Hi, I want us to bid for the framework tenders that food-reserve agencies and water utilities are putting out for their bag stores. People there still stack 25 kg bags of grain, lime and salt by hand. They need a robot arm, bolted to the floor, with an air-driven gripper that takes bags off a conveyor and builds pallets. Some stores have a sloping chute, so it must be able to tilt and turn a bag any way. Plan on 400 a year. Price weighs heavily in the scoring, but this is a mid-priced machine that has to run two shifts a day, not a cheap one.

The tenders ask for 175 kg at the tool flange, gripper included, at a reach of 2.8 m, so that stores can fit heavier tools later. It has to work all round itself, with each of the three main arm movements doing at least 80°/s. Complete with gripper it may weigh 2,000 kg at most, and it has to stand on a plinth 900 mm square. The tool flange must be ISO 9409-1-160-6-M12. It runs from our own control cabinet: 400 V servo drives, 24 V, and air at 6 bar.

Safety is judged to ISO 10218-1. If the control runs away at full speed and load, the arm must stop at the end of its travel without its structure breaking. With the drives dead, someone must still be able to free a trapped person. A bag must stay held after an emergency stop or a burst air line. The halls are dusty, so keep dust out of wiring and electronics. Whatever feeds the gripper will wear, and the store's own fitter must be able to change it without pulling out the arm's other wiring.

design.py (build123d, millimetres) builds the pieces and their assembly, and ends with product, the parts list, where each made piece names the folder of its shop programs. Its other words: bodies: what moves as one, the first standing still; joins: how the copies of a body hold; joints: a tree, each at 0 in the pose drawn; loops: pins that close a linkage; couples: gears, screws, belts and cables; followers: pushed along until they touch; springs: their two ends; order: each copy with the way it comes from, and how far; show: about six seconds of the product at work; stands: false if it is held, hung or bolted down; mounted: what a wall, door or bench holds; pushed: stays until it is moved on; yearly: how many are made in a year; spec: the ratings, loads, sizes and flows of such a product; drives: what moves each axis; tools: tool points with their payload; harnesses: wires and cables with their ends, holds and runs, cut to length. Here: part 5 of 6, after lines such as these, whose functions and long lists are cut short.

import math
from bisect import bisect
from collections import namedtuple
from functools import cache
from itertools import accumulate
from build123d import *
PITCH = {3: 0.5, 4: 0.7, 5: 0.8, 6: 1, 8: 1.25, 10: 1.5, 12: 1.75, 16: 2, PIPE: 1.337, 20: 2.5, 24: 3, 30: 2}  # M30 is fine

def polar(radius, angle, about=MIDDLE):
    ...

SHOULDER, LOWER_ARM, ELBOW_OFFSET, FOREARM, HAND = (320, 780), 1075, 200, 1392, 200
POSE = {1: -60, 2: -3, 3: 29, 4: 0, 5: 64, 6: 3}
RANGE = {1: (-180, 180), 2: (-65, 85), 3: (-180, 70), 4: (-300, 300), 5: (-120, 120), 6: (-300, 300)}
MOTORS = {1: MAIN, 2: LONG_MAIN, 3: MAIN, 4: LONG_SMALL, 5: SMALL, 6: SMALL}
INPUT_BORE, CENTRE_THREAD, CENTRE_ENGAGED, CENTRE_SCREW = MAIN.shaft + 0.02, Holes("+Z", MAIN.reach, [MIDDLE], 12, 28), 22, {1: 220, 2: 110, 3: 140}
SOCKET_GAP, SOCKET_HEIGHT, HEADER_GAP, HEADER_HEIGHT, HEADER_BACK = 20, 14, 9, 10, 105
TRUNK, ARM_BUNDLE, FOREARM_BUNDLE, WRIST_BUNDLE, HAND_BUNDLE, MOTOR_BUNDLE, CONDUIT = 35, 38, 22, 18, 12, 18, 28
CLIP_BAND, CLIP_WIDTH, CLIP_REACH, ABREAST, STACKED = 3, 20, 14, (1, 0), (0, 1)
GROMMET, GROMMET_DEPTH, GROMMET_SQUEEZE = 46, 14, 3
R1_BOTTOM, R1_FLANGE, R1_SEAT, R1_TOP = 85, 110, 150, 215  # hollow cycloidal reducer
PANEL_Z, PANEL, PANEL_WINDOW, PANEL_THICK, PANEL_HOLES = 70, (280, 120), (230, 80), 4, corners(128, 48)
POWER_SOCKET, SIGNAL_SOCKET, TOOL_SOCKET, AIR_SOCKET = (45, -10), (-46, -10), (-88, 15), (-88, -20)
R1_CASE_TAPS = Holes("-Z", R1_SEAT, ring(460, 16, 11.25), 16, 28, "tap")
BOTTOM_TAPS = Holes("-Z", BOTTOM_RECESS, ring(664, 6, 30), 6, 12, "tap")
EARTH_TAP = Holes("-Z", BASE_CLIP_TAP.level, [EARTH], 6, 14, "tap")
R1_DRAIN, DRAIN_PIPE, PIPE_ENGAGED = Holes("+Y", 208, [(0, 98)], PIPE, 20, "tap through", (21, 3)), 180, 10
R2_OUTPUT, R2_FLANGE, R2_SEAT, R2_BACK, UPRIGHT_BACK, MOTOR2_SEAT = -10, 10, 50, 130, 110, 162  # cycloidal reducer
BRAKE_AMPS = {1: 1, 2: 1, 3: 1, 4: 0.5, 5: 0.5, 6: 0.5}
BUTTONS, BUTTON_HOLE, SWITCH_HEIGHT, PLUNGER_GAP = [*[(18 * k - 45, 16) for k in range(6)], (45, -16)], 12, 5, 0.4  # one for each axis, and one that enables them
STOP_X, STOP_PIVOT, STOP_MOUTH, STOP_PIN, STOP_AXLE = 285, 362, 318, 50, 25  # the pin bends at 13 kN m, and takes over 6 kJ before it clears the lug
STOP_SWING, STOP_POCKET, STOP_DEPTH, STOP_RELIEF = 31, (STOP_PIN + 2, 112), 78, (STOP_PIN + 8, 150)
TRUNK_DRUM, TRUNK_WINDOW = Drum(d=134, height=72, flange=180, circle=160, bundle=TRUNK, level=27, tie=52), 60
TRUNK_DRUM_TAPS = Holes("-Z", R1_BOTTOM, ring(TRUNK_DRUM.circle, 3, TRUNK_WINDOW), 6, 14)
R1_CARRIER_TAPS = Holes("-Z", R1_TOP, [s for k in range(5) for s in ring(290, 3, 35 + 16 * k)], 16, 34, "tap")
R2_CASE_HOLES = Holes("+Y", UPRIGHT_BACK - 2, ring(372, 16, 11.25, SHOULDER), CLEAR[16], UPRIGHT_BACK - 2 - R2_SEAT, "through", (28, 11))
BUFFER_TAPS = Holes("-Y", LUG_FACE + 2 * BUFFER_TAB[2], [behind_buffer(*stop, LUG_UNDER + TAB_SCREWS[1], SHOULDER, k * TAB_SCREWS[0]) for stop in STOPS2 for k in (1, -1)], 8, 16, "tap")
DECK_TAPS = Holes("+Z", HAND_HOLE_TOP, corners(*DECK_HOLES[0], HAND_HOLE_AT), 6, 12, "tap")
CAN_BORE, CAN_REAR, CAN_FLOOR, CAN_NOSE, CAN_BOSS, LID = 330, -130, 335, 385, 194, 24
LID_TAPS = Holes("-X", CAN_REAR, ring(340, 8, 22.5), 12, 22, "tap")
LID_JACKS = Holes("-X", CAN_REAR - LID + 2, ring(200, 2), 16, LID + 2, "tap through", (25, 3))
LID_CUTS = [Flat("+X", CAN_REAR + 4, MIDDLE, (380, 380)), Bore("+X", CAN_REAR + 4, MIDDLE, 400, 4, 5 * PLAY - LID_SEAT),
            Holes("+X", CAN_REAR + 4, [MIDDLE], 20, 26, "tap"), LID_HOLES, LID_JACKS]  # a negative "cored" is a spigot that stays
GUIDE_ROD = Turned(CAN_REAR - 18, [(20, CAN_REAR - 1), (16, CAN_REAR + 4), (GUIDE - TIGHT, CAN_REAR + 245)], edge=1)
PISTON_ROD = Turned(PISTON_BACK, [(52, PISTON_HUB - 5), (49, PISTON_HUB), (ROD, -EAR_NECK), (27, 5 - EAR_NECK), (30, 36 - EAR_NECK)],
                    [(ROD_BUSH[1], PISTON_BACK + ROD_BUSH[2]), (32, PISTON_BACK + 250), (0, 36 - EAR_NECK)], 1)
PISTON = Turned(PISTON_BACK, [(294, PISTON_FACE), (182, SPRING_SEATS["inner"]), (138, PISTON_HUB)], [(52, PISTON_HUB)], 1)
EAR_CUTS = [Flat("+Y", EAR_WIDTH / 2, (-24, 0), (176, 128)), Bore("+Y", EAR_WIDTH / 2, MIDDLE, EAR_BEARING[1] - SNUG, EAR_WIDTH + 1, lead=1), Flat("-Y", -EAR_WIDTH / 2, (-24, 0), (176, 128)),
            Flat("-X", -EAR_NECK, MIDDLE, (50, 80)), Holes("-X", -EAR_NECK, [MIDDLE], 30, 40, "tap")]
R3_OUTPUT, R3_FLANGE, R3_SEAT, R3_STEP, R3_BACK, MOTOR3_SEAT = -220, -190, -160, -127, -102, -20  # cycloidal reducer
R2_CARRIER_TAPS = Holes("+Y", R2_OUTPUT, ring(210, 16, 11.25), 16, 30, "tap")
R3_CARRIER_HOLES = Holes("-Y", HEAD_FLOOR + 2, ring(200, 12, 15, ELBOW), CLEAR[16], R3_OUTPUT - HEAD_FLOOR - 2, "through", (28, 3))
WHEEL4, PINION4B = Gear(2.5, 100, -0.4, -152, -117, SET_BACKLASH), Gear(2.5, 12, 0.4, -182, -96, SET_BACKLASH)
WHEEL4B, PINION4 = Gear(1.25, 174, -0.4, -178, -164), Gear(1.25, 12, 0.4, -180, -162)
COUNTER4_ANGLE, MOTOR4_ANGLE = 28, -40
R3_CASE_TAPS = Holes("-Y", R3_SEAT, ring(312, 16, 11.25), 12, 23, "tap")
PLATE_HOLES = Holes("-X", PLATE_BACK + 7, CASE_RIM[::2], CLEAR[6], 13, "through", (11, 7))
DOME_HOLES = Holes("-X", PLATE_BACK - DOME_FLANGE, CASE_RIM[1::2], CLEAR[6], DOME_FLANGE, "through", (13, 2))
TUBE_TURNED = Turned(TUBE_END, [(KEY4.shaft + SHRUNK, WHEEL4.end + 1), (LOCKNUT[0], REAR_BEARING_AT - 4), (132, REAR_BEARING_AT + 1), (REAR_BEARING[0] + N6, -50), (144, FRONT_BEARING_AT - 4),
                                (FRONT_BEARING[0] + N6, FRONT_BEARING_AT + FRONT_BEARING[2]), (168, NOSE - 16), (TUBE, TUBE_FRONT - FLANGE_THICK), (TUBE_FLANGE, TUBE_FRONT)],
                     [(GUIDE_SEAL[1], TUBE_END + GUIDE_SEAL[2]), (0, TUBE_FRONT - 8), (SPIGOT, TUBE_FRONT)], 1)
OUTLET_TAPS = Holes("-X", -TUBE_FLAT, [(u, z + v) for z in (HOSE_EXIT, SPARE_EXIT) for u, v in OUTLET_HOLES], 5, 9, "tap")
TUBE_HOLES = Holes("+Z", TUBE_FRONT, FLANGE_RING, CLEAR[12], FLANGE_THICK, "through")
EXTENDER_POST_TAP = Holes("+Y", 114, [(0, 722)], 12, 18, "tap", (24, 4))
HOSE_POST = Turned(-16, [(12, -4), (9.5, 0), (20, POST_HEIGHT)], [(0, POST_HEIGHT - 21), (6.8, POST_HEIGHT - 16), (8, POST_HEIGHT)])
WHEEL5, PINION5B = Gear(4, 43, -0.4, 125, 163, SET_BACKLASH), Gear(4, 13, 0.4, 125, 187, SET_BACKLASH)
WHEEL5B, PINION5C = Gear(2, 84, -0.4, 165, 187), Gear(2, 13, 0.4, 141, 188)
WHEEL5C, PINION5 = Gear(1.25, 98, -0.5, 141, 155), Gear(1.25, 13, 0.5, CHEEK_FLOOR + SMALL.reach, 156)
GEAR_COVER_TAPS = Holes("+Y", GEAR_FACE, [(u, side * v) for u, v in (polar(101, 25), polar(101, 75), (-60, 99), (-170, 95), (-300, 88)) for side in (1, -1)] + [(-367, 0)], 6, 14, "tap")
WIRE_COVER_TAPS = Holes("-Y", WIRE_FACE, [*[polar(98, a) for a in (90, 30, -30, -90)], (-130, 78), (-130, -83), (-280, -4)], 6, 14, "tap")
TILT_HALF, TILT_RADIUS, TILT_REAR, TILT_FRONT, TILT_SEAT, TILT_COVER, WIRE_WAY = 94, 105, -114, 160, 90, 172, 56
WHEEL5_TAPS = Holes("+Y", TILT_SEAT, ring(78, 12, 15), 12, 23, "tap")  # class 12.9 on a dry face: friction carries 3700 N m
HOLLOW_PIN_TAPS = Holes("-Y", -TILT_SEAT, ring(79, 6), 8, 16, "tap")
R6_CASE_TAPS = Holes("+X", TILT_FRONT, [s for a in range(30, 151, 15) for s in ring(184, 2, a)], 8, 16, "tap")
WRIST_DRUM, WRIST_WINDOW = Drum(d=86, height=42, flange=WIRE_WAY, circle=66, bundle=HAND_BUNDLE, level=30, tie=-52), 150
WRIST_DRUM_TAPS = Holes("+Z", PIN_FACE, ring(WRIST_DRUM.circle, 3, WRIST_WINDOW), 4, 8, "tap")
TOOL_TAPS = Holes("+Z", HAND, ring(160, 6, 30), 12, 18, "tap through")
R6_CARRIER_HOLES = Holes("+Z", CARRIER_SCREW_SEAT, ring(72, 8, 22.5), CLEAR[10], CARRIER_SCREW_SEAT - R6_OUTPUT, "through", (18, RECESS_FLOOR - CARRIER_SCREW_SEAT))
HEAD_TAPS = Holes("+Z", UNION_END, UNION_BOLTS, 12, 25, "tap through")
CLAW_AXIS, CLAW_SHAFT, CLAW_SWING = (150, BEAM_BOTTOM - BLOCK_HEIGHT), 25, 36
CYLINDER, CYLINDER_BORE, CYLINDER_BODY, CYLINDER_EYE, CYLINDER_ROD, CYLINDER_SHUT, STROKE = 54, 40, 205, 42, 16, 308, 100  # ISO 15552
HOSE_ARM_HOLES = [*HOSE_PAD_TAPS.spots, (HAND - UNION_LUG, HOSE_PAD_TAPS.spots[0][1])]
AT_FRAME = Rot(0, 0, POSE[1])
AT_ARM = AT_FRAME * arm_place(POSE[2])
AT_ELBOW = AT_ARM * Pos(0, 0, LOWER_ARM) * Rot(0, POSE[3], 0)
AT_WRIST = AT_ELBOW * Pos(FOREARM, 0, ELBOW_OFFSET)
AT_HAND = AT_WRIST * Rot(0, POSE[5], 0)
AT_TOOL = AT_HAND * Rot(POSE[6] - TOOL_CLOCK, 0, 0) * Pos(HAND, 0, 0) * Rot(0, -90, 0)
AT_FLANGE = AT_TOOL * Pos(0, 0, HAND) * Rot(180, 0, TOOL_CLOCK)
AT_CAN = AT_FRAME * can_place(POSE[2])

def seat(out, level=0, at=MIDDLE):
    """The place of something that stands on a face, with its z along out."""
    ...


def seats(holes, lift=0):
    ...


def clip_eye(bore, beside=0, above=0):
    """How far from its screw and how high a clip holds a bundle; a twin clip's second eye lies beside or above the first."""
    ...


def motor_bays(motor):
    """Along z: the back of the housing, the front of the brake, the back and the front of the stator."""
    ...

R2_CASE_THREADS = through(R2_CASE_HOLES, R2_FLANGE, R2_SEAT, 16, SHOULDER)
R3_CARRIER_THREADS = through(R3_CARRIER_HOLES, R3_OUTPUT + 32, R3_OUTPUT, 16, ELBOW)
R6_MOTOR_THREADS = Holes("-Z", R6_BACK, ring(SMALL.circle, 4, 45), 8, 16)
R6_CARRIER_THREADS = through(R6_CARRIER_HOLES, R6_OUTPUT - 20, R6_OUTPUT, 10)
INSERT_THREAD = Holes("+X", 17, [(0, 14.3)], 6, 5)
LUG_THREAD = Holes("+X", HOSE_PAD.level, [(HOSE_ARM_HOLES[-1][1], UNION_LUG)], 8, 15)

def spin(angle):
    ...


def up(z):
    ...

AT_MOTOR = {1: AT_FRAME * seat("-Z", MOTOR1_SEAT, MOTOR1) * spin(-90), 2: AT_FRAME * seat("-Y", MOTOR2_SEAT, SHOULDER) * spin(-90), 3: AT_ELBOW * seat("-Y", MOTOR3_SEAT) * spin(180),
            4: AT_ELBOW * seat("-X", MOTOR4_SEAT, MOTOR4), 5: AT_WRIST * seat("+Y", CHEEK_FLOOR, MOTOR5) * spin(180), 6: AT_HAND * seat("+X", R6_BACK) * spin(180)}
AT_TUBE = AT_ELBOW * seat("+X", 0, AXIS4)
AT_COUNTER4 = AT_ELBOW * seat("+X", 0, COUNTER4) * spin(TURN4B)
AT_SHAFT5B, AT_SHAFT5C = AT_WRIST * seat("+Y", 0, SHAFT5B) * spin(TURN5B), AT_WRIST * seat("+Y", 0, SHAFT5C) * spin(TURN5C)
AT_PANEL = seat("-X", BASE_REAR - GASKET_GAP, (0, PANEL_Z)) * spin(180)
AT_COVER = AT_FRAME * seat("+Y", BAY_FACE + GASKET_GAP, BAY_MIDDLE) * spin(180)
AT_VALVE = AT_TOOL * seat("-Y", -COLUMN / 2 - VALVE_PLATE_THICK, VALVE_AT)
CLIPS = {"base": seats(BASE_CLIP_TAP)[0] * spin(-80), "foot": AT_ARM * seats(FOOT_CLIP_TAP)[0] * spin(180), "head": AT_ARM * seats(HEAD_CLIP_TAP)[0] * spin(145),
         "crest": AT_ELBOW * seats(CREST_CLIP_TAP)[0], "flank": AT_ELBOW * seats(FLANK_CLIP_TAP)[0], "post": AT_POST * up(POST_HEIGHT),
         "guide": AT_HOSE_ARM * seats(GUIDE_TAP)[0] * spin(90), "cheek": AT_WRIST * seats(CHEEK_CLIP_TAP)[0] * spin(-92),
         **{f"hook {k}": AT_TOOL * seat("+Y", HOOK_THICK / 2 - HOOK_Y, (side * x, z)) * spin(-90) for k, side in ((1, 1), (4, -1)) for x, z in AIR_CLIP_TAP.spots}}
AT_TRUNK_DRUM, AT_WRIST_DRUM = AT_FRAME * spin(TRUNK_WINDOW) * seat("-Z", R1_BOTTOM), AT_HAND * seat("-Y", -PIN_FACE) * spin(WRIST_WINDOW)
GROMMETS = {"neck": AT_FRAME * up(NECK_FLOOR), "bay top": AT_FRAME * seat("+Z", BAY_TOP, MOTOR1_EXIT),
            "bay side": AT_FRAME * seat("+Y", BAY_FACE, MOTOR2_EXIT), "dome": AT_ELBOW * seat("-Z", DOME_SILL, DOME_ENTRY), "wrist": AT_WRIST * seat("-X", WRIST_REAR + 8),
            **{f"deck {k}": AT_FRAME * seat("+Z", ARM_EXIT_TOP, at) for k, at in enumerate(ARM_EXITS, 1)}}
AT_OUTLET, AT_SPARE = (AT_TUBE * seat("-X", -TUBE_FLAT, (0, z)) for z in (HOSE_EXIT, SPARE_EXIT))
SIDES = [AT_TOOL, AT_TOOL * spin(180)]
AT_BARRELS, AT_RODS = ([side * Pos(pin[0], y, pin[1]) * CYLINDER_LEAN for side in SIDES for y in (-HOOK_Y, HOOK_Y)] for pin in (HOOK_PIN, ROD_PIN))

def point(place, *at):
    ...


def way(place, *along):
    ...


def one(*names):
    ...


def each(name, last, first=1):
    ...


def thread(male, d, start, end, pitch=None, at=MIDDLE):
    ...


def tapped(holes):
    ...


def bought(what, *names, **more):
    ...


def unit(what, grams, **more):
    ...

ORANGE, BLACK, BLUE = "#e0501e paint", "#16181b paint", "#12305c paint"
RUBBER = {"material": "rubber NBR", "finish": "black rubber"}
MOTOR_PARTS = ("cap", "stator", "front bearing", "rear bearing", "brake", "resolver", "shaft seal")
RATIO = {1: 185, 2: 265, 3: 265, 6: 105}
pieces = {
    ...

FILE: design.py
    **{name: {"bought": f"split strain-relief grommet {GROMMET} x {bore}", **RUBBER}
       for name, bore in (("Neck grommet", TRUNK), ("Deck grommet", ARM_BUNDLE), ("Motor grommet", MOTOR_BUNDLE), ("Wrist grommet", WRIST_BUNDLE))},
    **unit(f"split conduit gland {CONDUIT} on a square flange, with gasket", {"Hose grommet": 75}, material="nylon PA6", finish="black plastic"),
    **unit("blank square flange for a conduit gland, with gasket", {"Blanking plug": 22}, material="nylon PA6", finish="black plastic"),
    **bought(f"split slide-in grommet {GROMMET} x {FOREARM_BUNDLE}", "Dome grommet", **RUBBER),
    # Cap screws are of class 12.9.
    **bought("ISO4762 M16x65", "Reducer 1 case screw"), **bought("ISO4762 M16x160", "Reducer 1 carrier screw"), **bought("ISO4762 M16x90", "Reducer 2 case screw"),
    **bought("ISO4762 M16x150", "Reducer 2 carrier screw"), **bought("ISO4762 M16x60", "Reducer 3 carrier screw"), **bought("ISO4762 M12x50", "Reducer 3 case screw", "Tool screw", "Wrist screw"),
    **bought("ISO4762 M6x12", "Earth screw"), **bought("ISO7089 M6", "Gasket washer"), **bought("ISO4762 M12x35", "Main motor screw"), **bought("ISO4762 M12x30", "Lid screw"),
    **bought("ISO4762 M12x45", "Tube flange screw"), **bought("ISO4762 M12x70", "Wheel 5 screw"), **bought("ISO4762 M10x60", "Elbow damper screw"), **bought("ISO4762 M10x25", "Tool flange screw"),
    **bought("ISO4762 M10x150", "Pillow block screw"), **bought("ISO4762 M8x25", "Small motor screw", "Reducer 6 case screw", "Hose arm screw"), **bought("ISO4762 M8x20", "Trunnion screw", "Motor 5 screw", "Arm buffer screw", "Shoulder damper screw"),
    **bought("ISO4762 M4x10", "Wrist drum screw"), **bought("ISO7089 M4", "Wrist drum washer"), **unit("large washer ISO 7093, 6.4 x 18 x 1.6", {"Trunk drum washer": 3}),
    **bought("ISO4762 M8x40", "Hollow pin screw"), **bought("ISO4762 M8x16", "Clip screw", "Battery screw"), **bought("ISO4762 M6x25", "Gear plate screw", "Motor plate screw"),
    **bought("ISO4762 M6x40", "Dome screw"), **bought("ISO4762 M6x20", "Gear cover screw", "Wire cover screw"), **bought("ISO4762 M5x12", "Outlet screw"), **bought("ISO4762 M6x50", "Valve screw"),
    **bought("ISO4762 M4x8", "Power socket screw"), **bought("ISO4762 M3x6", "Board screw", "Brake board screw"), **bought("ISO4762 M3x12", "Spacer screw"),
    **bought("ISO7380 M6x16", "Bottom screw", "Trunk drum screw"), **bought("ISO7380 M6x12", "Connector plate screw", "Service cover screw", "Tilt cover screw", "Deck cover screw"), **bought("ISO4026 M10x20", "Pivot lock screw"),
    **bought("ISO4026 M6x6", "Pillow block set screw"), **bought("ISO7040 M10", "Pillow block nut"), **bought("ISO7040 M8", "Battery nut"),
    **bought("ISO4762 M12x220", "Union screw"), **bought("DIN6799 9", "Clevis clip"),
    **{f"Input gear {k} screw": {"bought": f"ISO4762 M{CENTRE_THREAD.d}x{length}"} for k, length in CENTRE_SCREW.items()},
    **bought("ISO2338 8x20", "Gear plate dowel", "Wrist dowel"), **bought("ISO2338 10x24", "Extender dowel"), **bought("ISO2338 12x24", "Tool dowel"),
}
for name in ("Reducer 2 case", "Reducer 3 case", "Reducer 6 case", "Reducer 3 case screw", "Tube flange screw", "Wrist screw", "Trunnion screw"):
    pieces[name]["finish"] = ORANGE  # painted with the arm
for name, threads in {
        "Reducer 1 carrier": tapped(TRUNK_DRUM_TAPS), "Reducer 2 case": tapped(R2_CASE_THREADS), "Reducer 3 carrier": tapped(R3_CARRIER_THREADS),
        "Reducer 6 case": tapped(R6_MOTOR_THREADS), "Reducer 6 carrier": tapped(R6_CARRIER_THREADS),
        "Main motor rotor": tapped(CENTRE_THREAD), "Shoulder motor rotor": tapped(CENTRE_THREAD)}.items():
    pieces[name]["threads"] = threads


def cut_thread(shape, step, pitch=None, inside=False):
    steps = shape.inside if inside else shape.outside
    return thread(not inside, steps[step][0], steps[step - 1][1] if step else shape.start, steps[step][1], pitch)


def tapped_hole(holes):
    return {"male": False, "d": holes.d, "pitch": PITCH[holes.d], "from": point(seats(holes)[0]), "to": point(seats(holes, -holes.depth)[0])}

for name, threads in {
        "Guide rod": [cut_thread(GUIDE_ROD, 0)], "Piston rod": [cut_thread(PISTON_ROD, 0, 2), cut_thread(PISTON_ROD, 4)],
        "Piston": [cut_thread(PISTON, 0, 2, True)], "Hose post": [cut_thread(HOSE_POST, 0), cut_thread(HOSE_POST, 2, inside=True)], "Forearm tube": [cut_thread(TUBE_TURNED, 1, 2)],
        "Reducer 1 case": [tapped_hole(R1_DRAIN)], "Balancer lid": [tapped_hole(LID_CUTS[2])], "Ear": [tapped_hole(EAR_CUTS[-1])],
        "Forearm extender": [tapped_hole(EXTENDER_POST_TAP)], "Pillow block insert": [tapped_hole(INSERT_THREAD)], "Union ring": [tapped_hole(LUG_THREAD)]}.items():
    pieces[name]["threads"] = threads


def motor(axis):
    """The copies of an axis's motor: its fixed parts, its rotor, its O-ring and its screws."""
    size, k = ("Main", axis) if axis <= 3 else ("Small", axis - 3)
    kind, n = {1: ("Main", 1), 2: ("Shoulder", 1), 3: ("Main", 2), 4: ("Forearm", 1), 5: ("Small", 1), 6: ("Small", 2)}[axis]
    housing = f"Wrist motor housing-{n}" if axis >= 5 else f"{kind} motor housing-{n}"
    screws = {5: each("Motor 5 screw", 4), 6: each("Small motor screw", 8, 5)}.get(axis, each(f"{size} motor screw", 4 * k, 4 * k - 3))
    return [housing] + [f"{kind} motor {part}-{n}" for part in MOTOR_PARTS], f"{kind} motor rotor-{n}", f"{size} motor seal-{k}", screws


def mounted_motor(axis):
    fixed, rotor, seal, screws = motor(axis)
    return fixed + [seal] + screws + [f"Anvil hole cap-{axis - 3}"] * (axis > 3)


CLAWS = ("right claw", "left claw")
SEALED = {cover: [f"{cover} gasket-1"] + each("Gasket washer", last, first) for cover, first, last in (("Bottom", 1, 6), ("Connector", 7, 10), ("Service", 11, 14), ("Wire", 15, 21), ("Tilt", 22, 25), ("Deck", 26, 29))}
bodies = {
    "base": one("Base"),
    "frame": one("Frame", "Reducer 1 carrier", "Cable tube", "Stop pin screw", "Reducer 2 case", "Service cover", "Measurement board", "Brake board", "Battery", "Battery clip", "Battery screw",
                 "Battery nut", "Neck grommet", "Pinion bearing", "Carrier seal", "Deck cover", "Button guard", "Trunk drum") + each("Trunk drum washer", TRUNK_DRUM_TAPS) + each("Trunk drum screw", TRUNK_DRUM_TAPS)
    + each("Reducer 1 carrier screw", R1_CARRIER_TAPS) + each("Reducer 2 case screw", R2_CASE_HOLES) + each("Trunnion screw", 8) + each("Shoulder damper screw", BUFFER_TAPS)
    + [copy for name in ("Shoulder damper", "Shoulder damper foot", "Trunnion", "Trunnion bearing inner", "Motor grommet", "Deck grommet") for copy in each(name, 2)] + mounted_motor(1) + mounted_motor(2)
    + each("Frame oil plug", 3) + each("Button cap", len(BUTTONS)) + SEALED["Service"] + SEALED["Deck"]
    + [copy for name in ("Service cover screw", "Deck cover screw", "Board spacer", "Board screw", "Brake board spacer", "Brake board screw", "Spacer screw") for copy in each(name, 4)],
    "stop pin": one("Stop pin"),
    "lower arm": one("Lower arm", "Reducer 2 carrier", "Reducer 3 carrier", "Arm buffer", "Arm buffer screw", "Pivot shaft", "Pivot lock screw", "Ear bearing inner")
    + each("Reducer 2 carrier screw", R2_CARRIER_TAPS) + each("Reducer 3 carrier screw", R3_CARRIER_HOLES) + each("Elbow damper", 2) + each("Elbow damper screw", 2)
    + each("Ear spacer", 2) + one("Foot clip", "Arm clip") + each("Clip screw", 3, 2),
    "balancer": one("Balancer housing", "Balancer lid", "Guide rod", "Guide ring", "Guide ring circlip", "Outer spring", "Middle spring", "Inner spring") + each("Lid screw", LID_TAPS)
    + each("Lid plug", LID_JACKS) + each("Trunnion bearing outer", 2),
    "balancer rod": one("Piston", "Piston rod", "Rod bush", "Ear", "Ear bearing outer") + each("Ear seal", 2),
    "elbow": one("Elbow housing", "Reducer 3 case", "Gear plate", "Elbow dome", "Guide tube", "Nose seal", "Front bearing outer", "Rear bearing outer", "Dome grommet", "Needle bearing")
    + each("Setting ring", 2) + each("Bearing NJ205 outer", 2) + each("Reducer 3 case screw", R3_CASE_TAPS) + each("Elbow oil plug", 4) + each("Gear plate dowel", 2) + each("Gear plate screw", PLATE_HOLES) + each("Dome screw", DOME_HOLES)
    + each("Arm clip", 3, 2) + each("Clip screw", 5, 4) + mounted_motor(3) + mounted_motor(4),
    "forearm": one("Forearm tube", "Forearm extender", "Wrist housing", "Wheel 4", "Tube key", "Locknut", "Guide tube seal", "Front bearing inner", "Rear bearing inner", "Gear cover", "Wire cover",
                   "Lock washer", "Motor plate", "Extender dowel", "Hose grommet", "Blanking plug", "Wrist grommet", "Wrist clip", "Hose post", "Hose clip") + ["Clip screw-6", "Clip screw-8"]
    + each("Outlet screw", OUTLET_TAPS) + each("Setting ring", 4, 3) + each("Bearing NJ205 outer", 4, 3) + SEALED["Wire"]
    + [copy for name in ("Bearing NJ202 outer", "Tilt bearing outer", "Tilt seal", "Wrist oil plug") for copy in each(name, 2)] + each("Tube flange screw", TUBE_HOLES) + each("Wrist screw", TUBE_HOLES)
    + each("Wrist dowel", 4) + each("Gear cover screw", GEAR_COVER_TAPS) + each("Wire cover screw", WIRE_COVER_TAPS) + each("Motor plate screw", 4) + mounted_motor(5),
    "countershaft 4": one("Countershaft 4", "Counter wheel 4") + each("Bearing NJ205 inner", 2),
    "hand": one("Tilting body", "Wheel 5", "Wheel 5 cap", "Hollow pin", "Preload shim", "Wrist drum", "Tilt cover", "Reducer 6 case", "Hose arm", "Union ring") + each("Wrist drum washer", WRIST_DRUM_TAPS) + each("Wrist drum screw", WRIST_DRUM_TAPS)
    + each("Tilt bearing inner", 2) + each("Wheel 5 screw", WHEEL5_TAPS) + each("Hose arm screw", len(HOSE_ARM_HOLES)) + ["Hose clip-2", "Clip screw-7"]
    + each("Hollow pin screw", HOLLOW_PIN_TAPS) + each("Tilt cover screw", 4) + each("Wrist damper", 2) + each("Reducer 6 case screw", R6_CASE_TAPS) + mounted_motor(6) + SEALED["Tilt"],
    "second shaft 5": one("Second shaft 5", "Second wheel 5") + each("Bearing NJ205 inner", 4, 3),
    "first shaft 5": one("First shaft 5", "First wheel 5") + each("Bearing NJ202 inner", 2),
    "tool": one("Tool flange", "Reducer 6 carrier", "Tool dowel", "Top plate", "Union shaft", "Column head", "Column", "Column foot", "Spine", "Valve plate", "Valve") + each("Union screw", HEAD_TAPS)
    + each("Air line clip", 2) + each("Clip screw", 10, 9) + each("Tool flange screw", R6_CARRIER_HOLES)
    + each("Tool screw", TOOL_TAPS) + each("Cross beam", 2) + each("Beam cap", 4) + each("Beam sleeve", 8) + each("Hook", 4) + each("Valve screw", 2) + each("Pillow block", 4) + each("Pillow block screw", 8) + each("Pillow block nut", 8),
    **{f"rotor {k}": [motor(k)[1], f"Reducer {k} input gear-1" if k in RATIO else f"Pinion {k}-1"] + one(f"Input gear {k} screw") * (k in CENTRE_SCREW) for k in POSE},
    **{claw: [f"Claw shaft-{k}"] + each("Lever", 2 * k, 2 * k - 1) + each("Finger", 3 * k, 3 * k - 2) + each("Pillow block insert", 2 * k, 2 * k - 1)
       + each("Pillow block set screw", 2 * k, 2 * k - 1) for k, claw in enumerate(CLAWS, 1)},
    **{f"cylinder {k}": [f"Cylinder barrel-{k}", f"Clevis pin-{k}", f"Clevis clip-{k}"] for k in range(1, 5)},
    **{f"rod {k}": [f"Cylinder rod-{k}", f"Clevis pin-{k + 4}", f"Clevis clip-{k + 4}"] for k in range(1, 5)},
}

PRESSED = {
    "Base-1": ["Drain grommet-1"], "Frame-1": one("Cable tube", "Pinion bearing") + each("Deck grommet", 2) + each("Motor grommet", 2), "Service cover-1": each("Button cap", len(BUTTONS)),
    "Cable tube-1": ["Neck grommet-1"], "Balancer housing-1": each("Trunnion bearing outer", 2), **{f"Trunnion-{k}": [f"Trunnion bearing inner-{k}"] for k in (1, 2)}, "Piston rod-1": ["Rod bush-1"],
    "Ear-1": ["Ear bearing outer-1"] + each("Ear seal", 2), "Pivot shaft-1": ["Lower arm-1", "Ear bearing inner-1"],
    "Elbow housing-1": one("Front bearing outer", "Rear bearing outer", "Nose seal", "Setting ring") + each("Gear plate dowel", 2),
    "Gear plate-1": one("Guide tube", "Needle bearing") + ["Setting ring-2"],
    "Elbow dome-1": ["Dome grommet-1"], "Forearm tube-1": one("Front bearing inner", "Rear bearing inner", "Wheel 4", "Guide tube seal"),
    "Countershaft 4-1": each("Bearing NJ205 inner", 2) + ["Counter wheel 4-1"], "Second shaft 5-1": each("Bearing NJ205 inner", 4, 3) + ["Second wheel 5-1"],
    "First shaft 5-1": each("Bearing NJ202 inner", 2) + ["First wheel 5-1"], "Motor plate-1": ["Bearing NJ202 outer-1"], "Gear cover-1": ["Setting ring-4", "Bearing NJ202 outer-2"],
    "Wrist housing-1": ["Setting ring-3", "Wrist grommet-1", "Extender dowel-1"] + each("Tilt bearing outer", 2) + each("Tilt seal", 2) + each("Wrist dowel", 4),
    "Wheel 5-1": one("Tilt bearing inner", "Wheel 5 cap"), "Hollow pin-1": ["Tilt bearing inner-2"], "Tool flange-1": ["Tool dowel-1"],
    "Forearm motor rotor-1": ["Pinion 4-1"], "Small motor rotor-1": ["Pinion 5-1"], "Small motor rotor-2": ["Reducer 6 input gear-1"],
    "Forearm motor cap-1": ["Anvil hole cap-1"], "Small motor cap-1": ["Anvil hole cap-2"], "Small motor cap-2": ["Anvil hole cap-3"]}
LOCKED = {  # threads that their work could undo are set in locking compound
    "Piston rod-1": one("Piston", "Ear"), "Balancer lid-1": ["Guide rod-1"], "Forearm extender-1": ["Hose post-1"], "Reducer 1 case-1": ["Drain pipe-1"]}
WELDED = {  # MIG fillets
    "Column-1": one("Column head", "Column foot", "Valve plate"), "Spine-1": each("Cross beam", 2) + ["Column foot-1"],
    "Cross beam-1": ["Beam cap-1", "Beam cap-2", "Hook-2", "Hook-3"] + each("Beam sleeve", 4), "Cross beam-2": ["Beam cap-3", "Beam cap-4", "Hook-1", "Hook-4"] + each("Beam sleeve", 8, 5),
    "Claw shaft-1": each("Lever", 2) + each("Finger", 3), "Claw shaft-2": each("Lever", 4, 3) + each("Finger", 6, 4)}
# Screws get a removable locking compound, and the flanges of reducers, gear plate, dome, motor plate and gear cover a liquid sealant; neither is listed
joins = ([[copy, host, kind] for table, kind in ((PRESSED, "press"), (LOCKED, "glue"), (WELDED, "weld")) for host, held in table.items() for copy in held]
         + [["Guide ring circlip-1", "Balancer housing-1", "snap"], ["Battery clip-1", "Battery-1", "clamp"]]
         + [[f"Clevis clip-{k}", f"Clevis pin-{k}", "snap"] for k in range(1, 9)])


def hinge(name, on, place, moves=None, **more):
    return {"name": name, "type": "hinge", "on": on, "moves": moves or name, "at": point(place), "axis": way(place), **more}


LINKS = ("base", "frame", "lower arm", "elbow", "forearm", "hand", "tool")
AXES = {1: up(R1_SEAT), 2: AT_ARM * seat("+Y", R2_SEAT), 3: AT_ELBOW * seat("+Y", R3_SEAT), 4: AT_TUBE, 5: AT_WRIST * seat("+Y"), 6: AT_FLANGE * up(TILT_FRONT)}
joints = [
    *[hinge(f"axis {k}", LINKS[k - 1], AXES[k], LINKS[k], range=[end - POSE[k] for end in RANGE[k]]) for k in POSE],
    *[hinge(f"rotor {k}", on, AT_MOTOR[k]) for k, on in zip(POSE, ("frame", "frame", "elbow", "elbow", "forearm", "hand"))],
    hinge("countershaft 4", "elbow", AT_COUNTER4 * up(WHEEL4.start)), hinge("second shaft 5", "forearm", AT_SHAFT5B * up(WHEEL5B.start)), hinge("first shaft 5", "forearm", AT_SHAFT5C * up(PINION5C.start)),
    hinge("stop pin", "frame", AT_FRAME * seat("+X", STOP_X, (0, STOP_PIVOT)), range=[-STOP_SWING, STOP_SWING]),
    hinge("balancer", "frame", AT_CAN * seat("+Y")),
    {**hinge("balancer rod", "balancer", AT_CAN * seat("+X", CAN_NOSE - 20)), "type": "slide"},
    *[hinge(claw, "tool", side * seat("+Y", 0, CLAW_AXIS), range=[0, CLAW_SWING]) for claw, side in zip(CLAWS, SIDES)],
    *[hinge(f"cylinder {k}", "tool", at * seat("+Y")) for k, at in enumerate(AT_BARRELS, 1)],
    *[{**hinge(f"rod {k}", f"cylinder {k}", at * seat("-Z", -CYLINDER_BODY)), "type": "slide"} for k, at in enumerate(AT_BARRELS, 1)],
]


def spur(follows, drive, pinion, wheel, *between):
    return {"follows": follows, "drive": drive, "ratio": -wheel.teeth / pinion.teeth, "between": one(*between)}


couples = [
    *[{"follows": f"rotor {k}", "drive": f"axis {k}", "ratio": ratio, "between": [f"Reducer {k} input gear-1", f"Reducer {k} carrier-1"], "unit": True} for k, ratio in RATIO.items()],
    spur("countershaft 4", "axis 4", PINION4B, WHEEL4, "Countershaft 4", "Wheel 4"),
    {**spur("rotor 4", "countershaft 4", PINION4, WHEEL4B, "Pinion 4", "Counter wheel 4"), "ratio": WHEEL4B.teeth / PINION4.teeth},  # this motor faces rearward
    spur("second shaft 5", "axis 5", PINION5B, WHEEL5, "Second shaft 5", "Wheel 5"),
    spur("first shaft 5", "second shaft 5", PINION5C, WHEEL5B, "First shaft 5", "Second wheel 5"),
    spur("rotor 5", "first shaft 5", PINION5, WHEEL5C, "Pinion 5", "First wheel 5")]
# Stall and peak torque of the motor x ratio x 0.85 (cycloidal) or 0.93 (spur), and no more than the gearing bears.
# With 175 kg at the flange, gripper included, axis 3 carries up to 4820 N m and axis 2 up to 12300; less the balancer's pull, 6200 N m at most are left for drive 2.
TORQUE = {1: (4700, 9000), 2: (6750, 15700), 3: (4900, 9000), 4: (1120, 2000), 5: (1300, 2000), 6: (650, 1300)}


def put(names, place, travel, *along):
    return {"put": [names] if isinstance(names, str) else names, "from": way(place, *along), "travel": travel}


def beside(names, place, travel, along, aside):
    """Screws and covers that come in from the side, and then along their axis."""
    return {"put": names, "path": [[travel * v for v in way(place, *along)], [400 * v for v in way(place, *aside)]]}


def group(name, first, *steps):
    return {"group": name, "steps": [{"put": [first] if isinstance(first, str) else first}, *steps]}


def reducer(axis):
    return [f"Reducer {axis} {part}-1" for part in ("case", "carrier")]


def rings(name, k=1):
    return [f"{name} outer-{k}", f"{name} inner-{k}"]


def fit_gasket(cover, place, *along):
    return [put(SEALED[cover][0], place, 30, *along), put(SEALED[cover][1:], place, 30, *along)]


def fit_motor(axis):
    fixed, rotor, seal, screws = motor(axis)
    last = put(f"Input gear {axis} screw-1", AT_MOTOR[axis], CENTRE_SCREW[axis] + 30) if axis <= 3 else put(f"Anvil hole cap-{axis - 3}", AT_MOTOR[axis], 20, *BACK)
    return [group(f"motor {axis}", fixed + [rotor], put(seal, AT_MOTOR[axis], 70), put(bodies[f"rotor {axis}"][1], AT_MOTOR[axis], 70), last),
            put(f"@motor {axis}", AT_MOTOR[axis], {1: 340, 3: 330, 4: 130}.get(axis, 180), *BACK), put(screws, AT_MOTOR[axis], 50, *BACK)]


FLOOR, BACK, FORE, AFT, LEFT, RIGHT = Location(), (0, 0, -1), (1, 0, 0), (-1, 0, 0), (0, 1, 0), (0, -1, 0)
order = [
    {"put": ["Base-1"]}, put(reducer(1), FLOOR, 480, *BACK), put(each("Reducer 1 case screw", R1_CASE_TAPS), FLOOR, 200, *BACK),
    put("Trunk clip-1", FLOOR, 100, *BACK), put(["Clip screw-1", "Earth screw-1"], FLOOR, 100, *BACK),
    put("Drain pipe-1", FLOOR, 200, *LEFT), put("Drain grommet-1", FLOOR, 40, *LEFT), put("Drain cap-1", FLOOR, 30, *LEFT),
    group("frame", "Frame-1", put(one("Cable tube", "Pinion bearing"), FLOOR, 80, *BACK), put("Stop pin-1", FLOOR, 90, *BACK), put("Stop pin screw-1", AT_FRAME, 170, *FORE)),
    put("Carrier seal-1", FLOOR, 30), put("@frame", FLOOR, 400), put(each("Reducer 1 carrier screw", R1_CARRIER_TAPS), FLOOR, 260, *BACK), *fit_motor(1),
    put("Trunk drum-1", FLOOR, 100, *BACK), put(each("Trunk drum washer", TRUNK_DRUM_TAPS), FLOOR, 120, *BACK), put(each("Trunk drum screw", TRUNK_DRUM_TAPS), FLOOR, 120, *BACK),
    *[put([f"Shoulder damper-{k}", f"Shoulder damper foot-{k}"], AT_FRAME, 130, *RIGHT) for k in (1, 2)], put(each("Shoulder damper screw", BUFFER_TAPS), AT_FRAME, 40, *RIGHT),
    group("lower arm", "Lower arm-1", put(reducer(2), AT_ARM, 70, *LEFT), put(each("Reducer 2 carrier screw", R2_CARRIER_TAPS), AT_ARM, 180, *LEFT),
          put(each("Elbow damper", 2), AT_ARM, 80, *LEFT), put(each("Elbow damper screw", 2), AT_ARM, 90, *LEFT), put("Arm buffer-1", AT_ARM, 30, *FORE), put("Arm buffer screw-1", AT_ARM, 50, *FORE),
          put(one("Foot clip", "Arm clip"), AT_ARM, 80, *RIGHT), put(each("Clip screw", 3, 2), AT_ARM, 80, *RIGHT)),
    put("@lower arm", AT_ARM, 130, *RIGHT), put(each("Reducer 2 case screw", R2_CASE_HOLES) + each("Frame oil plug", 3), AT_FRAME, 120, *LEFT), *fit_motor(2),

    group("tube", "Forearm tube-1", put("Nose seal-1", AT_TUBE, 470, *BACK), put(rings("Front bearing"), AT_TUBE, 450, *BACK)),
    group("countershaft", "Countershaft 4-1", put("Counter wheel 4-1", AT_TUBE, 50, *BACK), put(rings("Bearing NJ205", 2), AT_TUBE, 30, *BACK), put(rings("Bearing NJ205"), AT_TUBE, 30)),
    group("gear plate", "Gear plate-1", put("Guide tube-1", AT_TUBE, 80, *BACK), put(["Needle bearing-1", "Setting ring-2"], AT_TUBE, 30)),
    group("upper arm", "Elbow housing-1", put("@tube", AT_TUBE, 470), put(rings("Rear bearing"), AT_TUBE, 140, *BACK), put("Lock washer-1", AT_TUBE, 110, *BACK),
          put("Locknut-1", AT_TUBE, 110, *BACK), put("Setting ring-1", AT_TUBE, 120, *BACK),
          {"put": ["Tube key-1"], "path": [[15 * v for v in way(AT_TUBE, *FORE)], [100 * v for v in way(AT_TUBE, *BACK)]]},
          put("Wheel 4-1", AT_TUBE, 110, *BACK), put("Guide tube seal-1", AT_TUBE, 50, *BACK),
          # The countershaft comes in off its centre, so that its front bearing passes the wheel's teeth.
          {"put": ["@countershaft"], "path": [[by * v for v in way(AT_ELBOW, *along)] for by, along in ((19, AFT), (14, (0, *polar(1, COUNTER4_ANGLE))), (100, AFT))]},
          put(each("Gear plate dowel", 2), AT_TUBE, 30, *BACK), put("@gear plate", AT_TUBE, 70, *BACK), put(each("Gear plate screw", PLATE_HOLES), AT_TUBE, 40, *BACK),
          put(each("Elbow oil plug", 2), AT_TUBE, 30), *fit_motor(4), put(reducer(3), AT_ELBOW, 100, *RIGHT), put(each("Reducer 3 case screw", R3_CASE_TAPS), AT_ELBOW, 70, *RIGHT),
          put(each("Elbow oil plug", 4, 3), AT_ELBOW, 80, *LEFT), *fit_motor(3), put("Arm clip-2", AT_ELBOW, 30), put("Clip screw-4", AT_ELBOW, 30),
          put("Arm clip-3", AT_ELBOW, 30, *LEFT), put("Clip screw-5", AT_ELBOW, 30, *LEFT)),
    put("@upper arm", AT_ELBOW, 60, *LEFT), put(each("Reducer 3 carrier screw", R3_CARRIER_HOLES), AT_ARM, 180, *RIGHT),

    put(each("Board spacer", 4), AT_COVER, 120), put("Measurement board-1", AT_COVER, 120), put(each("Board screw", 4), AT_COVER, 120),
    group("connector plate", "Connector plate-1", put(one("Power socket", "Signal socket", "Tool socket", "Air inlet"), AT_PANEL, 30), put(each("Power socket screw", 4), AT_PANEL, 40),
          put(["Signal socket nut-1"] + each("Socket nut", 2), AT_PANEL, 20, *BACK)),
    *fit_gasket("Connector", AT_PANEL), put("@connector plate", AT_PANEL, 40), put(each("Connector plate screw", 4), AT_PANEL, 20),
    # The harness is laid here, and its split grommets are closed round it. Its end hangs out of the open tube; a hand feeds it through
    # the extender and seats the wrist's grommet while the wrist hangs in front of the tube.
    put(one("Neck grommet", "Motor grommet") + each("Deck grommet", 2), FLOOR, 30), put("Motor grommet-2", AT_FRAME, 30, *LEFT),
    *[beside(names, AT_FRAME, 30, (0, 0, 1), AFT) for names in (SEALED["Deck"][:1], SEALED["Deck"][1:], ["Deck cover-1"], each("Deck cover screw", DECK_TAPS))],

    # The balancer is shut and opened only in a press, which draws the rod out by its thread and so holds the piston off the lid.
    group("piston", "Piston rod-1", put("Rod bush-1", AT_CAN, 40, *AFT), put("Piston-1", AT_CAN, 60, *AFT)),
    group("lid", "Balancer lid-1", put("Guide rod-1", AT_CAN, 40, *FORE)),
    group("ear", "Ear-1", put(rings("Ear bearing"), AT_CAN, 50, *LEFT), put("Ear seal-1", AT_CAN, 20, *LEFT), put("Ear seal-2", AT_CAN, 20, *RIGHT),
          put("Ear spacer-1", AT_CAN, 20, *LEFT), put("Ear spacer-2", AT_CAN, 20, *RIGHT)),
    group("balancer", "Balancer housing-1", put(rings("Trunnion bearing"), AT_CAN, 40, *LEFT), put(rings("Trunnion bearing", 2), AT_CAN, 40, *RIGHT), put("Guide ring-1", AT_CAN, 50, *FORE),
          put("Guide ring circlip-1", AT_CAN, 20, *FORE), *[put(copy, AT_CAN, 480, *AFT) for copy in one("Outer spring", "Middle spring", "Inner spring")], put("@piston", AT_CAN, 600, *AFT),
          put("@lid", AT_CAN, 260, *AFT), put(each("Lid screw", LID_TAPS), AT_CAN, 50, *AFT), put("@ear", AT_CAN, 50, *FORE)),
    {"put": ["@balancer"], "path": [[110 * v for v in way(AT_CAN, -1, 0, 0.25)], [0, 0, 420]]},
    put("Trunnion-1", AT_CAN, 80, *LEFT), put("Trunnion-2", AT_CAN, 80, *RIGHT), put(each("Trunnion screw", 4), AT_CAN, 40, *LEFT), put(each("Trunnion screw", 8, 5), AT_CAN, 40, *RIGHT),
    put("Pivot shaft-1", AT_CAN, 130, *RIGHT), put("Pivot lock screw-1", AT_ARM, 35, *AFT), put(each("Lid plug", LID_JACKS), AT_CAN, 30, *AFT),

    group("drive 6", reducer(6), *fit_motor(6)),
    group("tool flange", "Tool flange-1", put("Tool dowel-1", AT_HAND, 50, *FORE)),
    group("hand", "Tilting body-1", put("@drive 6", AT_HAND, 290, *FORE), put(each("Reducer 6 case screw", R6_CASE_TAPS), AT_HAND, 40, *FORE), put("@tool flange", AT_HAND, 20, *FORE),
          put(each("Tool flange screw", R6_CARRIER_HOLES), AT_HAND, 50, *FORE), *fit_gasket("Tilt", AT_HAND, *AFT), put("Tilt cover-1", AT_HAND, 20, *AFT),
          put(each("Tilt cover screw", 4), AT_HAND, 20, *AFT), put("Wrist damper-1", AT_HAND, 20), put("Wrist damper-2", AT_HAND, 20, *BACK)),
    # Tapered and NJ roller bearings come apart, so each ring is pressed on the bench, into its seat or onto its journal.
    group("drive 5", "Motor plate-1", put("Bearing NJ202 outer-1", AT_SHAFT5C, 20), *fit_motor(5)),
    group("first shaft", "First shaft 5-1", put("First wheel 5-1", AT_SHAFT5C, 50, *BACK), put("Bearing NJ202 inner-1", AT_SHAFT5C, 20, *BACK), put("Bearing NJ202 inner-2", AT_SHAFT5C, 20)),

    group("second shaft", "Second shaft 5-1", put("Second wheel 5-1", AT_SHAFT5B, 50), put("Bearing NJ205 inner-3", AT_SHAFT5B, 30, *BACK), put(rings("Bearing NJ205", 4), AT_SHAFT5B, 30)),
    group("gear cover", "Gear cover-1", put(["Setting ring-4", "Bearing NJ202 outer-2"], AT_WRIST, 50, *RIGHT)),
    group("wheel 5", "Wheel 5-1", put("Tilt bearing inner-1", AT_WRIST, 50, *RIGHT)),
    group("hollow pin", "Hollow pin-1", put("Preload shim-1", AT_WRIST, 50, *LEFT), put("Tilt bearing inner-2", AT_WRIST, 50, *LEFT)),
    group("wrist", "Wrist housing-1", put(each("Wrist dowel", 4) + ["Setting ring-3"], AT_WRIST, 80, *LEFT), put("@drive 5", AT_WRIST, 290, *LEFT),
          put(each("Motor plate screw", 4), AT_WRIST, 70, *LEFT), put("@first shaft", AT_WRIST, 80, *LEFT), put("Bearing NJ205 outer-3", AT_WRIST, 80, *LEFT),
          put("Tilt seal-1", AT_WRIST, 90, *LEFT), put("Tilt seal-2", AT_WRIST, 60, *RIGHT),
          put("Tilt bearing outer-1", AT_WRIST, 80, *LEFT), put("Tilt bearing outer-2", AT_WRIST, 50, *RIGHT), put("@hand", AT_WRIST, 300, *FORE),
          put("@wheel 5", AT_WRIST, 100, *LEFT), put(each("Wheel 5 screw", WHEEL5_TAPS), AT_WRIST, 110, *LEFT), put("Wheel 5 cap-1", AT_WRIST, 30, *LEFT),
          put("@hollow pin", AT_WRIST, 70, *RIGHT), put(each("Hollow pin screw", HOLLOW_PIN_TAPS), AT_WRIST, 80, *RIGHT),
          put("@second shaft", AT_WRIST, 100, *LEFT), put("@gear cover", AT_WRIST, 50, *LEFT),
          put(each("Gear cover screw", GEAR_COVER_TAPS) + each("Wrist oil plug", 2), AT_WRIST, 40, *LEFT), put("Extender dowel-1", AT_WRIST, 30, *AFT), put("Forearm extender-1", AT_WRIST, 30, *AFT),
          put(each("Wrist screw", TUBE_HOLES), AT_WRIST, 300, *AFT), put("Wrist grommet-1", AT_WRIST, 300, *AFT)),
    put("@wrist", AT_TUBE, 40), beside(each("Tube flange screw", 6), AT_TUBE, 55, BACK, LEFT), beside(each("Tube flange screw", 12, 7), AT_TUBE, 55, BACK, RIGHT),
    put("Hose post-1", AT_WRIST, 30), put("Hose clip-1", AT_WRIST, 30), put("Clip screw-6", AT_WRIST, 30),

    group("gripper frame", "Spine-1", put("Cross beam-1", AT_TOOL, 30, *LEFT), put("Cross beam-2", AT_TOOL, 30, *RIGHT), put(["Beam cap-1", "Beam cap-4"], AT_TOOL, 20, *FORE),
          put(["Beam cap-2", "Beam cap-3"], AT_TOOL, 20, *AFT), put("Column foot-1", AT_TOOL, 30), put("Column-1", AT_TOOL, 30), put("Column head-1", AT_TOOL, 30),
          put("Valve plate-1", AT_VALVE, 30), put(each("Beam sleeve", 8), AT_TOOL, 130, *BACK), put(each("Hook", 4), AT_TOOL, 30)),
    *[group(claw, f"Claw shaft-{k}", put(f"Finger-{3 * k - 1}", side, 300, *LEFT), put(f"Finger-{3 * k}", side, 150, *LEFT), put(f"Finger-{3 * k - 2}", side, 150, *RIGHT),
            *[put(names, side, 90, *end) for n, end in ((2 * k - 1, RIGHT), (2 * k, LEFT)) for names in (f"Lever-{n}", [f"Pillow block-{n}", f"Pillow block insert-{n}"])],
            put(each("Pillow block set screw", 2 * k, 2 * k - 1), side, 30, *FORE))
      for k, (claw, side) in enumerate(zip(CLAWS, SIDES), 1)],
    group("gripper", "@gripper frame", *[put(f"@{claw}", AT_TOOL, 60, *BACK) for claw in CLAWS], put(each("Pillow block screw", 8), AT_TOOL, 160), put(each("Pillow block nut", 8), AT_TOOL, 30, *BACK),
          *[put([f"Cylinder barrel-{k}", f"Cylinder rod-{k}"], at, 80, *FORE) for k, at in enumerate(AT_BARRELS, 1)],
          *[step for k, at in enumerate(AT_BARRELS + AT_RODS, 1) for step in (put(f"Clevis pin-{k}", at, 45, *(RIGHT if k % 2 else LEFT)), put(f"Clevis clip-{k}", at, 25, *FORE))],
          put(one("Union shaft", "Union ring"), AT_TOOL, 40), put("Top plate-1", AT_TOOL, 30), put(each("Union screw", HEAD_TAPS), AT_TOOL, 250)),
    put("@gripper", AT_TOOL, 40, *BACK), put(each("Tool screw", TOOL_TAPS), AT_TOOL, 560, *BACK),
    put("Valve-1", AT_VALVE, 30), put(each("Valve screw", 2), AT_VALVE, 60), put(each("Air line clip", 2), AT_TOOL, 30, *LEFT), put(each("Clip screw", 10, 9), AT_TOOL, 30, *LEFT),
    put("Hose arm-1", AT_HAND, 30), put(each("Hose arm screw", len(HOSE_ARM_HOLES)), AT_HAND, 40), put("Hose clip-2", AT_HAND, 30), put("Clip screw-7", AT_HAND, 30),
    # The tool hose is plugged and laid here.
    put(one("Hose grommet", "Blanking plug"), AT_OUTLET, 30), put(each("Outlet screw", OUTLET_TAPS), AT_OUTLET, 40),

    group("service cover", "Service cover-1", put(each("Brake board spacer", 4), AT_COVER, 20, *BACK), put("Button guard-1", AT_COVER, 20), put(each("Spacer screw", 4), AT_COVER, 20),
          put("Brake board-1", AT_COVER, 30, *BACK), put(each("Brake board screw", 4), AT_COVER, 20, *BACK), put("Battery clip-1", AT_COVER, 30, *BACK), put("Battery-1", AT_COVER, 60, *FORE), put("Battery screw-1", AT_COVER, 30),
          put("Battery nut-1", AT_COVER, 30, *BACK), put(each("Button cap", len(BUTTONS)), AT_COVER, 20)),
    *fit_gasket("Service", AT_COVER), put("@service cover", AT_COVER, 60), put(each("Service cover screw", 4), AT_COVER, 20),
    group("dome", "Elbow dome-1", put("Dome grommet-1", AT_TUBE, 70)), put("@dome", AT_TUBE, 30, *BACK), put(each("Dome screw", DOME_HOLES), AT_TUBE, 50, *BACK),
    put(one("Wrist drum", "Wrist clip"), AT_WRIST, 60, *RIGHT), put(each("Wrist drum washer", WRIST_DRUM_TAPS), AT_WRIST, 60, *RIGHT),
    put(each("Wrist drum screw", WRIST_DRUM_TAPS) + ["Clip screw-8"], AT_WRIST, 60, *RIGHT),
    *fit_gasket("Wire", AT_WRIST, *RIGHT), put("Wire cover-1", AT_WRIST, 30, *RIGHT), put(each("Wire cover screw", WIRE_COVER_TAPS), AT_WRIST, 40, *RIGHT),
    *fit_gasket("Bottom", FLOOR, *BACK), put("Glide disc-1", FLOOR, 30, *BACK), put("Bottom plate-1", FLOOR, 30, *BACK), put(each("Bottom screw", BOTTOM_TAPS), FLOOR, 30, *BACK),
    *[put([f"Anchor bolt-{k}", f"Anchor bolt-{k + 4}"], FLOOR, 140) for k in range(1, 5)],
]


# ---- Wiring where it runs inside. Drives, contactors, the fuse of each rail and the stop button are in the controller's cabinet.
# Rail                  source                          to                                    cable
# 3 x 400 V, 20 A       drives 1-3, power socket 1-12   motors 1-3, 47 A for seconds          single cores of 6, the phases screened
# 3 x 400 V, 6.3 A      drives 4-6, power socket 13-24  motors 4-6, 16 A for seconds          4 x 0.75, screened; without its jacket round axis 5
# 24 V, 4.5 A           brake contactors, pins 25, 26   brake board, a diode to each brake    3 x 0.75, then 2 x 0.5
# 24 V, always live     its own fuse, pin 27            brake board, the release buttons      the third of those cores
# 24 V, 0.3 A, RS-485   signal socket                   measurement board                     4 x 0.25, screened
# 5 V, or 3.6 V battery measurement board               six resolvers and thermistors         8 x 0.14, pairs, screen on pin 9
# 24 V, 0.1 A           tool socket                     union, then the valve's solenoids     3 x 0.34
# Earth                 power socket's leading contact  the base's own screw                  1 x 6
# Earth and screen      each drive, every 4th pin       its motor, by the plug's leading pin  the motors' cables
# Air, 6 bar            air inlet                       union, valve, then four cylinders     PU hose
# The stop button drops the contactors of drives and brakes, so that all brakes close; the release buttons stay live, to free an axis by hand.
# The valve stays as it is, and its non-return valve holds the air if the hose fails, so the claws keep their bag.
# If a line behind the valve fails, the non-return valves on the cylinders hold it.
# The controller waits out the claws' stroke: cylinder switches are left off
def socket(on, by, place, *at, out=(0, 0, 1), leave=None, **more):
    return {"on": on, "by": by, "at": point(place, *at), "out": way(place, *out), **({"exit": way(place, *leave)} if leave else {}), **more}


def motor_plugs(axis):
    size, (housing, cap, *rest), place = MOTORS[axis], motor(axis)[0], AT_MOTOR[axis]
    back = motor_bays(size)[0]
    if axis >= 5:
        plugs = [socket(housing, by, place, size.size / 2 + HEADER_HEIGHT, side * HEADER_GAP, -HEADER_BACK, out=FORE, row=way(place)) for by, side in (("Mini-Fit 2x3", 1), ("Micro-Fit 2x5", -1))]
    else:
        on, z, power = (cap, back - size.cap / 2, "M40 6") if axis <= 3 else (housing, back + 20, "M17 6")
        plugs = [socket(on, by, place, size.size / 2 + SOCKET_HEIGHT, side * SOCKET_GAP, z, out=FORE, leave=LEFT if axis == 1 else (0, 0, 1)) for by, side in ((power, -1), ("M12 12", 1))]
    return {f"{name} {axis}": {**plug, "fitted_in_place": True, "keyed": "a label with the axis's number"} for name, plug in zip(("motor", "resolver"), plugs)}


def clipped(copy, place, bore, *eye):
    reach, height = clip_eye(bore, *eye)
    return {"by": copy, "at": point(place, reach, 0, height), "along": way(place, *LEFT)}


def gripped(copy, name):
    return {"by": copy, "after": copy, "at": point(GROMMETS[name], 0, 0, (5 - GROMMET_DEPTH) / 2), "along": way(GROMMETS[name])}


def breakout(place, at, along):
    return {"at": point(place, *at), "along": way(place, *along)}


def strapped(copy, place, drum, **more):
    return {"tie": copy, **breakout(place * spin(drum.tie), ((drum.d + drum.bundle + 1) / 2, 0, drum.level), LEFT), **more}


def run(start, length, end, place=None, *points, cover=None):
    via = [start, length, *[point(place, *at) for at in points], end]
    return {"via": via, "cover": cover} if cover else via


def to_motor(axis, start, lengths, place=None, *points):
    return [run(start, length, f"{end} {axis}", place, *points, cover=cover) for end, length, cover in zip(("motor", "resolver"), lengths, ("braid", None))]


def arm_holds(k):
    """Two branches run together from the frame over the elbow, each loose in a thick sleeve: the first to motors 3 and 4, the second into the forearm."""
    clips = {"foot": ("Foot clip-1", ABREAST), **{name: (f"Arm clip-{n}", STACKED) for n, name in enumerate(("head", "crest", "flank"), 1)}}
    return {f"deck {k}": gripped(f"Deck grommet-{k}", f"deck {k}"),
            **{f"{name} {k}": clipped(copy, CLIPS[name], ARM_BUNDLE, *(twin if k == 2 else ())) for name, (copy, twin) in clips.items()}}


def sleeved(*leg):
    return run(*leg, cover=f"sleeve {ARM_BUNDLE}")


def past_motor_5(side):
    return [(-380, -35, 45 * side), (-310, -70, 72 * side), (-250, -108, 52 * side), (-200, -134, 42 * side)]


def inline_plug(end, side, out, **more):
    """Motor 5 has short leads, which meet the main harness under the wire cover."""
    return socket("Wrist housing-1", motor_plugs(5)[f"{end} 5"]["by"], AT_WRIST, -160, -120, 46 * side, out=out, fitted_in_place=True, **more)


def cable(kind, d, start, end, nets, first, second, colours, amps):
    return {"kind": kind, "d": d, "from": start, "to": end, "cores": [[net, str(a), str(b), colour, 0 if net == "PE" else amps] for net, a, b, colour in zip(nets, first, second, colours.split())]}


# A motor's plug has the phases on 1, 2 and 6, earth on its leading third contact, and the brake on 4 and 5.
MOTOR_PINS, MOTOR_COLOURS = (1, 2, 6, 3), "brown black grey green-yellow"


def motor_nets(k):
    return [f"U{k}", f"V{k}", f"W{k}", "PE"]


def axis_cables(k):
    bank, pin, cores = (k + 1) // 2, 9 * ((k - 1) % 2), list(zip(motor_nets(k), range(4 * k - 3, 99), MOTOR_PINS, MOTOR_COLOURS.split()))
    if k <= 3:  # single cores, which bear the bends of axes 1 to 3
        power = [cable(*(("1x6 robot cable 600 V", 5.5) if net == "PE" else ("1x6 screened robot cable 600 V", 7)), "power", f"motor {k}", [net], [a], [b], colour, 20) for net, a, b, colour in cores]
    else:
        power = [cable("4x0.75 screened robot cable 600 V", 7, "power", "jacket 6" if k == 6 else f"motor {k}", motor_nets(k), range(4 * k - 3, 99), MOTOR_PINS, MOTOR_COLOURS, 6.3)]
    return [*power,
            cable("2x0.5 robot cable", 4.6, "brakes", f"motor {k}", [f"BRAKE{k}", "0V_BRAKE"], (k + 1, k + 9), (4, 5), "red blue", BRAKE_AMPS[k]),
            cable("8x0.14 screened robot cable", 5.5, f"bank {bank}", f"resolver {k}", resolver_nets(k), range(pin + 1, 99), range(1, 10), "white brown green yellow grey pink blue red screen", 0.05)]


def resolver_nets(k):
    return [f"EXC{(k + 2) // 3}", "GND", f"SIN{k}", "VMID", f"COS{k}", "VMID", f"PTC{k}", "GND", "GND"]


def hose_joint(out, other):
    """The gripper's hose, a wearing part, is plugged to the main harness outside the tube, and pushed in before its split gland is closed.
    The main harness's branch lies in a bight along the tube's wall, and is long enough to come 150 out of the outlet."""
    return {name: socket("Forearm tube-1", by, AT_FOREARM, 560, y, z, out=out, mates=f"{other}.{name}") for name, by, y, z in (("tool plug", "M12 4", -10, 61), ("air union", "fitting", -40, 48))}


def tool_lines(plug, union, solenoids, valve):
    return [cable("3x0.34 robot cable", 4.5, plug, solenoids, ["SHUT", "0V_TOOL", "OPEN"], (2, 3, 4), (2, 3, 4), "white blue black", 0.1), {"kind": "PU hose 8x6", "d": 8, "from": union, "to": valve}]


AT_FOREARM = AT_ELBOW * Pos(0, 0, ELBOW_OFFSET)
PLUG_SIDES = (("motor", 1), ("resolver", -1))
manipulator = {
    "name": "Manipulator", "after": "Connector plate screw-1",
    "ends": {
        "power": socket("Connector plate-1", "heavy-duty 30", AT_PANEL, *POWER_SOCKET, PANEL_THICK - 10, out=BACK, drawn="Power socket-1", amps=40, mm2=6),  # from pin 13 on, 16 A
        "signal": socket("Connector plate-1", "M23 6", AT_PANEL, *SIGNAL_SOCKET, PANEL_THICK - 16, out=BACK, drawn="Signal socket-1"),
        "tool": socket("Connector plate-1", "M12 4", AT_PANEL, *TOOL_SOCKET, PANEL_THICK - 16, out=BACK, drawn="Tool socket-1"),
        "earth": socket("Base-1", "ring M6", seats(EARTH_TAP)[0], out=(0.3, 1, 0), row=way(seats(EARTH_TAP)[0])),
        "air": socket("Air inlet-1", "fitting", AT_PANEL, *AIR_SOCKET, PANEL_THICK - 16, out=BACK),
        **{name: {"board": "Measurement board-1", "ref": f"J{k}", "fitted_in_place": True} for k, name in enumerate(("bank 1", "bank 2", "bank 3", "bus"), 1)},
        "brakes": {"board": "Brake board-1", "ref": "J1", "fitted_in_place": True},
        **{name: plug for k in (1, 2, 3, 4, 6) for name, plug in motor_plugs(k).items()},
        **{f"{end} 5": inline_plug(end, side, FORE, mates=f"Lead of {end} 5.{end} lead") for end, side in PLUG_SIDES},
        "jacket 6": {"by": "strip", "body": "forearm", **breakout(AT_WRIST, (-165, -147, -56), (1, -0.1, -0.2))},  # its screen ends on the earth core
        **hose_joint(FORE, "Tool hose")},
    "holds": {
        "base": clipped("Trunk clip-1", CLIPS["base"], TRUNK), "drum": strapped("Trunk drum-1", AT_TRUNK_DRUM, TRUNK_DRUM),
        "cheek": {**clipped("Wrist clip-1", CLIPS["cheek"], HAND_BUNDLE), "after": "Wrist clip-1"}, "pin": strapped("Wrist drum-1", AT_WRIST_DRUM, WRIST_DRUM, after="Wrist drum-1"),
        **arm_holds(1), **arm_holds(2),
        **{name: gripped(copy, name) for name, copy in (("neck", "Neck grommet-1"), ("bay top", "Motor grommet-1"), ("bay side", "Motor grommet-2"),
                                                        ("dome", "Dome grommet-1"), ("wrist", "Wrist grommet-1"))},
        "fan": breakout(FLOOR, (-205, -150, 52), (1, -1.4, 0)), "bay": breakout(AT_FRAME, (135, 105, 404), (0.3, 1, 0.15)), "elbow": breakout(AT_ELBOW, (60, 320, 0), AFT),
        "fork": breakout(AT_FRAME, (20, -75, 350), (0.3, -1, 0.2)), "cuff": breakout(AT_ELBOW, (60, 350, -35), AFT),
        "extender": breakout(AT_FOREARM, (850, 22, 0), FORE), "branch": breakout(AT_FOREARM, (670, -20, 46), AFT)},
    "runs": [
        run("power", 205, "fan", cover="ties"), *[run(end, length, "fan") for end, length in (("signal", 270), ("tool", 310), ("air", 310))], run("fan", 210, "base", cover="ties"),
        run("power", 310, "earth"),
        run("base", 1195, "drum", FLOOR, *[(*polar(r, 45 * k - 55), z) for k, (r, z) in enumerate(
            ((245, 46), (225, 35), (200, 28), (185, 28), (175, 28), (160, 28), (140, 35), (115, 46)))], cover="braid"),
        run("drum", 335, "neck", AT_TRUNK_DRUM * spin(TRUNK_DRUM.tie), (65, -42, 27), (20, -54, 22), (-18, -28, 0), (-22, -4, -50), cover="braid"),
        run("neck", 135, "fork", cover="braid"), run("fork", 290, "bay", AT_FRAME, (25, 0, 345), (105, 45, 385), cover="ties"),
        *[run("bay", length, end) for end, length in (("bank 1", 75), ("bank 2", 85), ("bank 3", 115), ("bus", 140), ("brakes", 200))],
        run("bay", 245, "bay top", AT_FRAME, (100, 170, 425), (66, 175, 490), cover="ties"), run("bay", 185, "bay side", AT_FRAME, (90, 150, 415), (42, 165, 462), cover="ties"),
        *to_motor(1, "bay top", (280, 250), AT_FRAME, (30, 210, 675)), *to_motor(2, "bay side", (475, 480), AT_FRAME, (90, 300, 520), (230, 290, 610)),
        run("fork", 336, "deck 1", AT_FRAME, (115, -140, 358), (210, -165, 380), cover="braid"), run("fork", 289, "deck 2", AT_FRAME, (133, -174, 378), cover="braid"),
        sleeved("deck 1", 450, "foot 1", AT_FRAME, (280, -250, 590), (340, -300, 700)), sleeved("deck 2", 470, "foot 2", AT_FRAME, (236, -260, 590), (298, -305, 700)),
        sleeved("foot 1", 1045, "head 1", AT_ARM, (14, -232, 370), (-10, -255, 600), (-50, -300, 900), (-58, -312, 980)),
        sleeved("foot 2", 1055, "head 2", AT_ARM, (-26, -240, 370), (-52, -275, 600), (-72, -340, 900), (-62, -355, 980)),
        sleeved("head 1", 850, "crest 1", AT_ELBOW, (90, -355, 60), (210, -330, 170), (245, -230, 296)),
        sleeved("head 2", 920, "crest 2", AT_ELBOW, (80, -405, 80), (215, -385, 195), (255, -260, 335)),
        sleeved("crest 1", 315, "flank 1", AT_ELBOW, (232, 110, 320), (233, 156, 230)), sleeved("crest 2", 380, "flank 2", AT_ELBOW, (232, 135, 352), (233, 196, 238)),
        sleeved("flank 1", 360, "elbow", AT_ELBOW, (200, 225, 15)), sleeved("flank 2", 375, "cuff", AT_ELBOW, (215, 270, 10)),
        *to_motor(3, "elbow", (600, 595), AT_ELBOW, (-130, 300, -60), (-210, 180, -60), (-170, 130, -10)), *to_motor(4, "elbow", (360, 335), AT_ELBOW, (-50, 325, 90)),
        run("cuff", 770, "dome", AT_ELBOW, (-190, 335, -55), (-290, 150, -100), (-245, 30, -20), cover="braid"),
        run("dome", 1250, "extender", AT_FOREARM, (-262, 12, -55), (-235, 2, -6), (-150, 0, 0), (100, 0, 0), cover="braid"), run("extender", 115, "wrist", cover="braid"),
        run("extender", 560, "branch", AT_FOREARM, (895, 10, 25), (905, -40, 45), (895, -70, -5), (875, -30, -62), (845, 35, -55), (800, 62, -5), (750, 35, 48), cover="braid"),  # turns back behind the twisted length
        run("branch", 75, "tool plug"), run("branch", 115, "air union"),
        *[run("wrist", 515, f"{end} 5", AT_WRIST, *past_motor_5(-side), (-145, -137, -36 * side), (-95, -130, 5 * side)) for end, side in PLUG_SIDES],
        run("wrist", 345, "jacket 6", AT_WRIST, *past_motor_5(-1)), run("jacket 6", 70, "cheek", cover="braid"),
        run("cheek", 738, "pin", AT_WRIST, *[(x, -149 - k, z) for k, r in enumerate((66, 64, 62, 64, 66, 70, 72, 76, 80, 75, 68, 58)) for x, z in [polar(r, 40 * k - 90)]], cover="braid"),
        *to_motor(6, "pin", (150, 158), AT_WRIST_DRUM * spin(WRIST_DRUM.tie), (32, 29, 29), (5, 30, 21), (-8, 14, 3), (-3, 4, -25))],
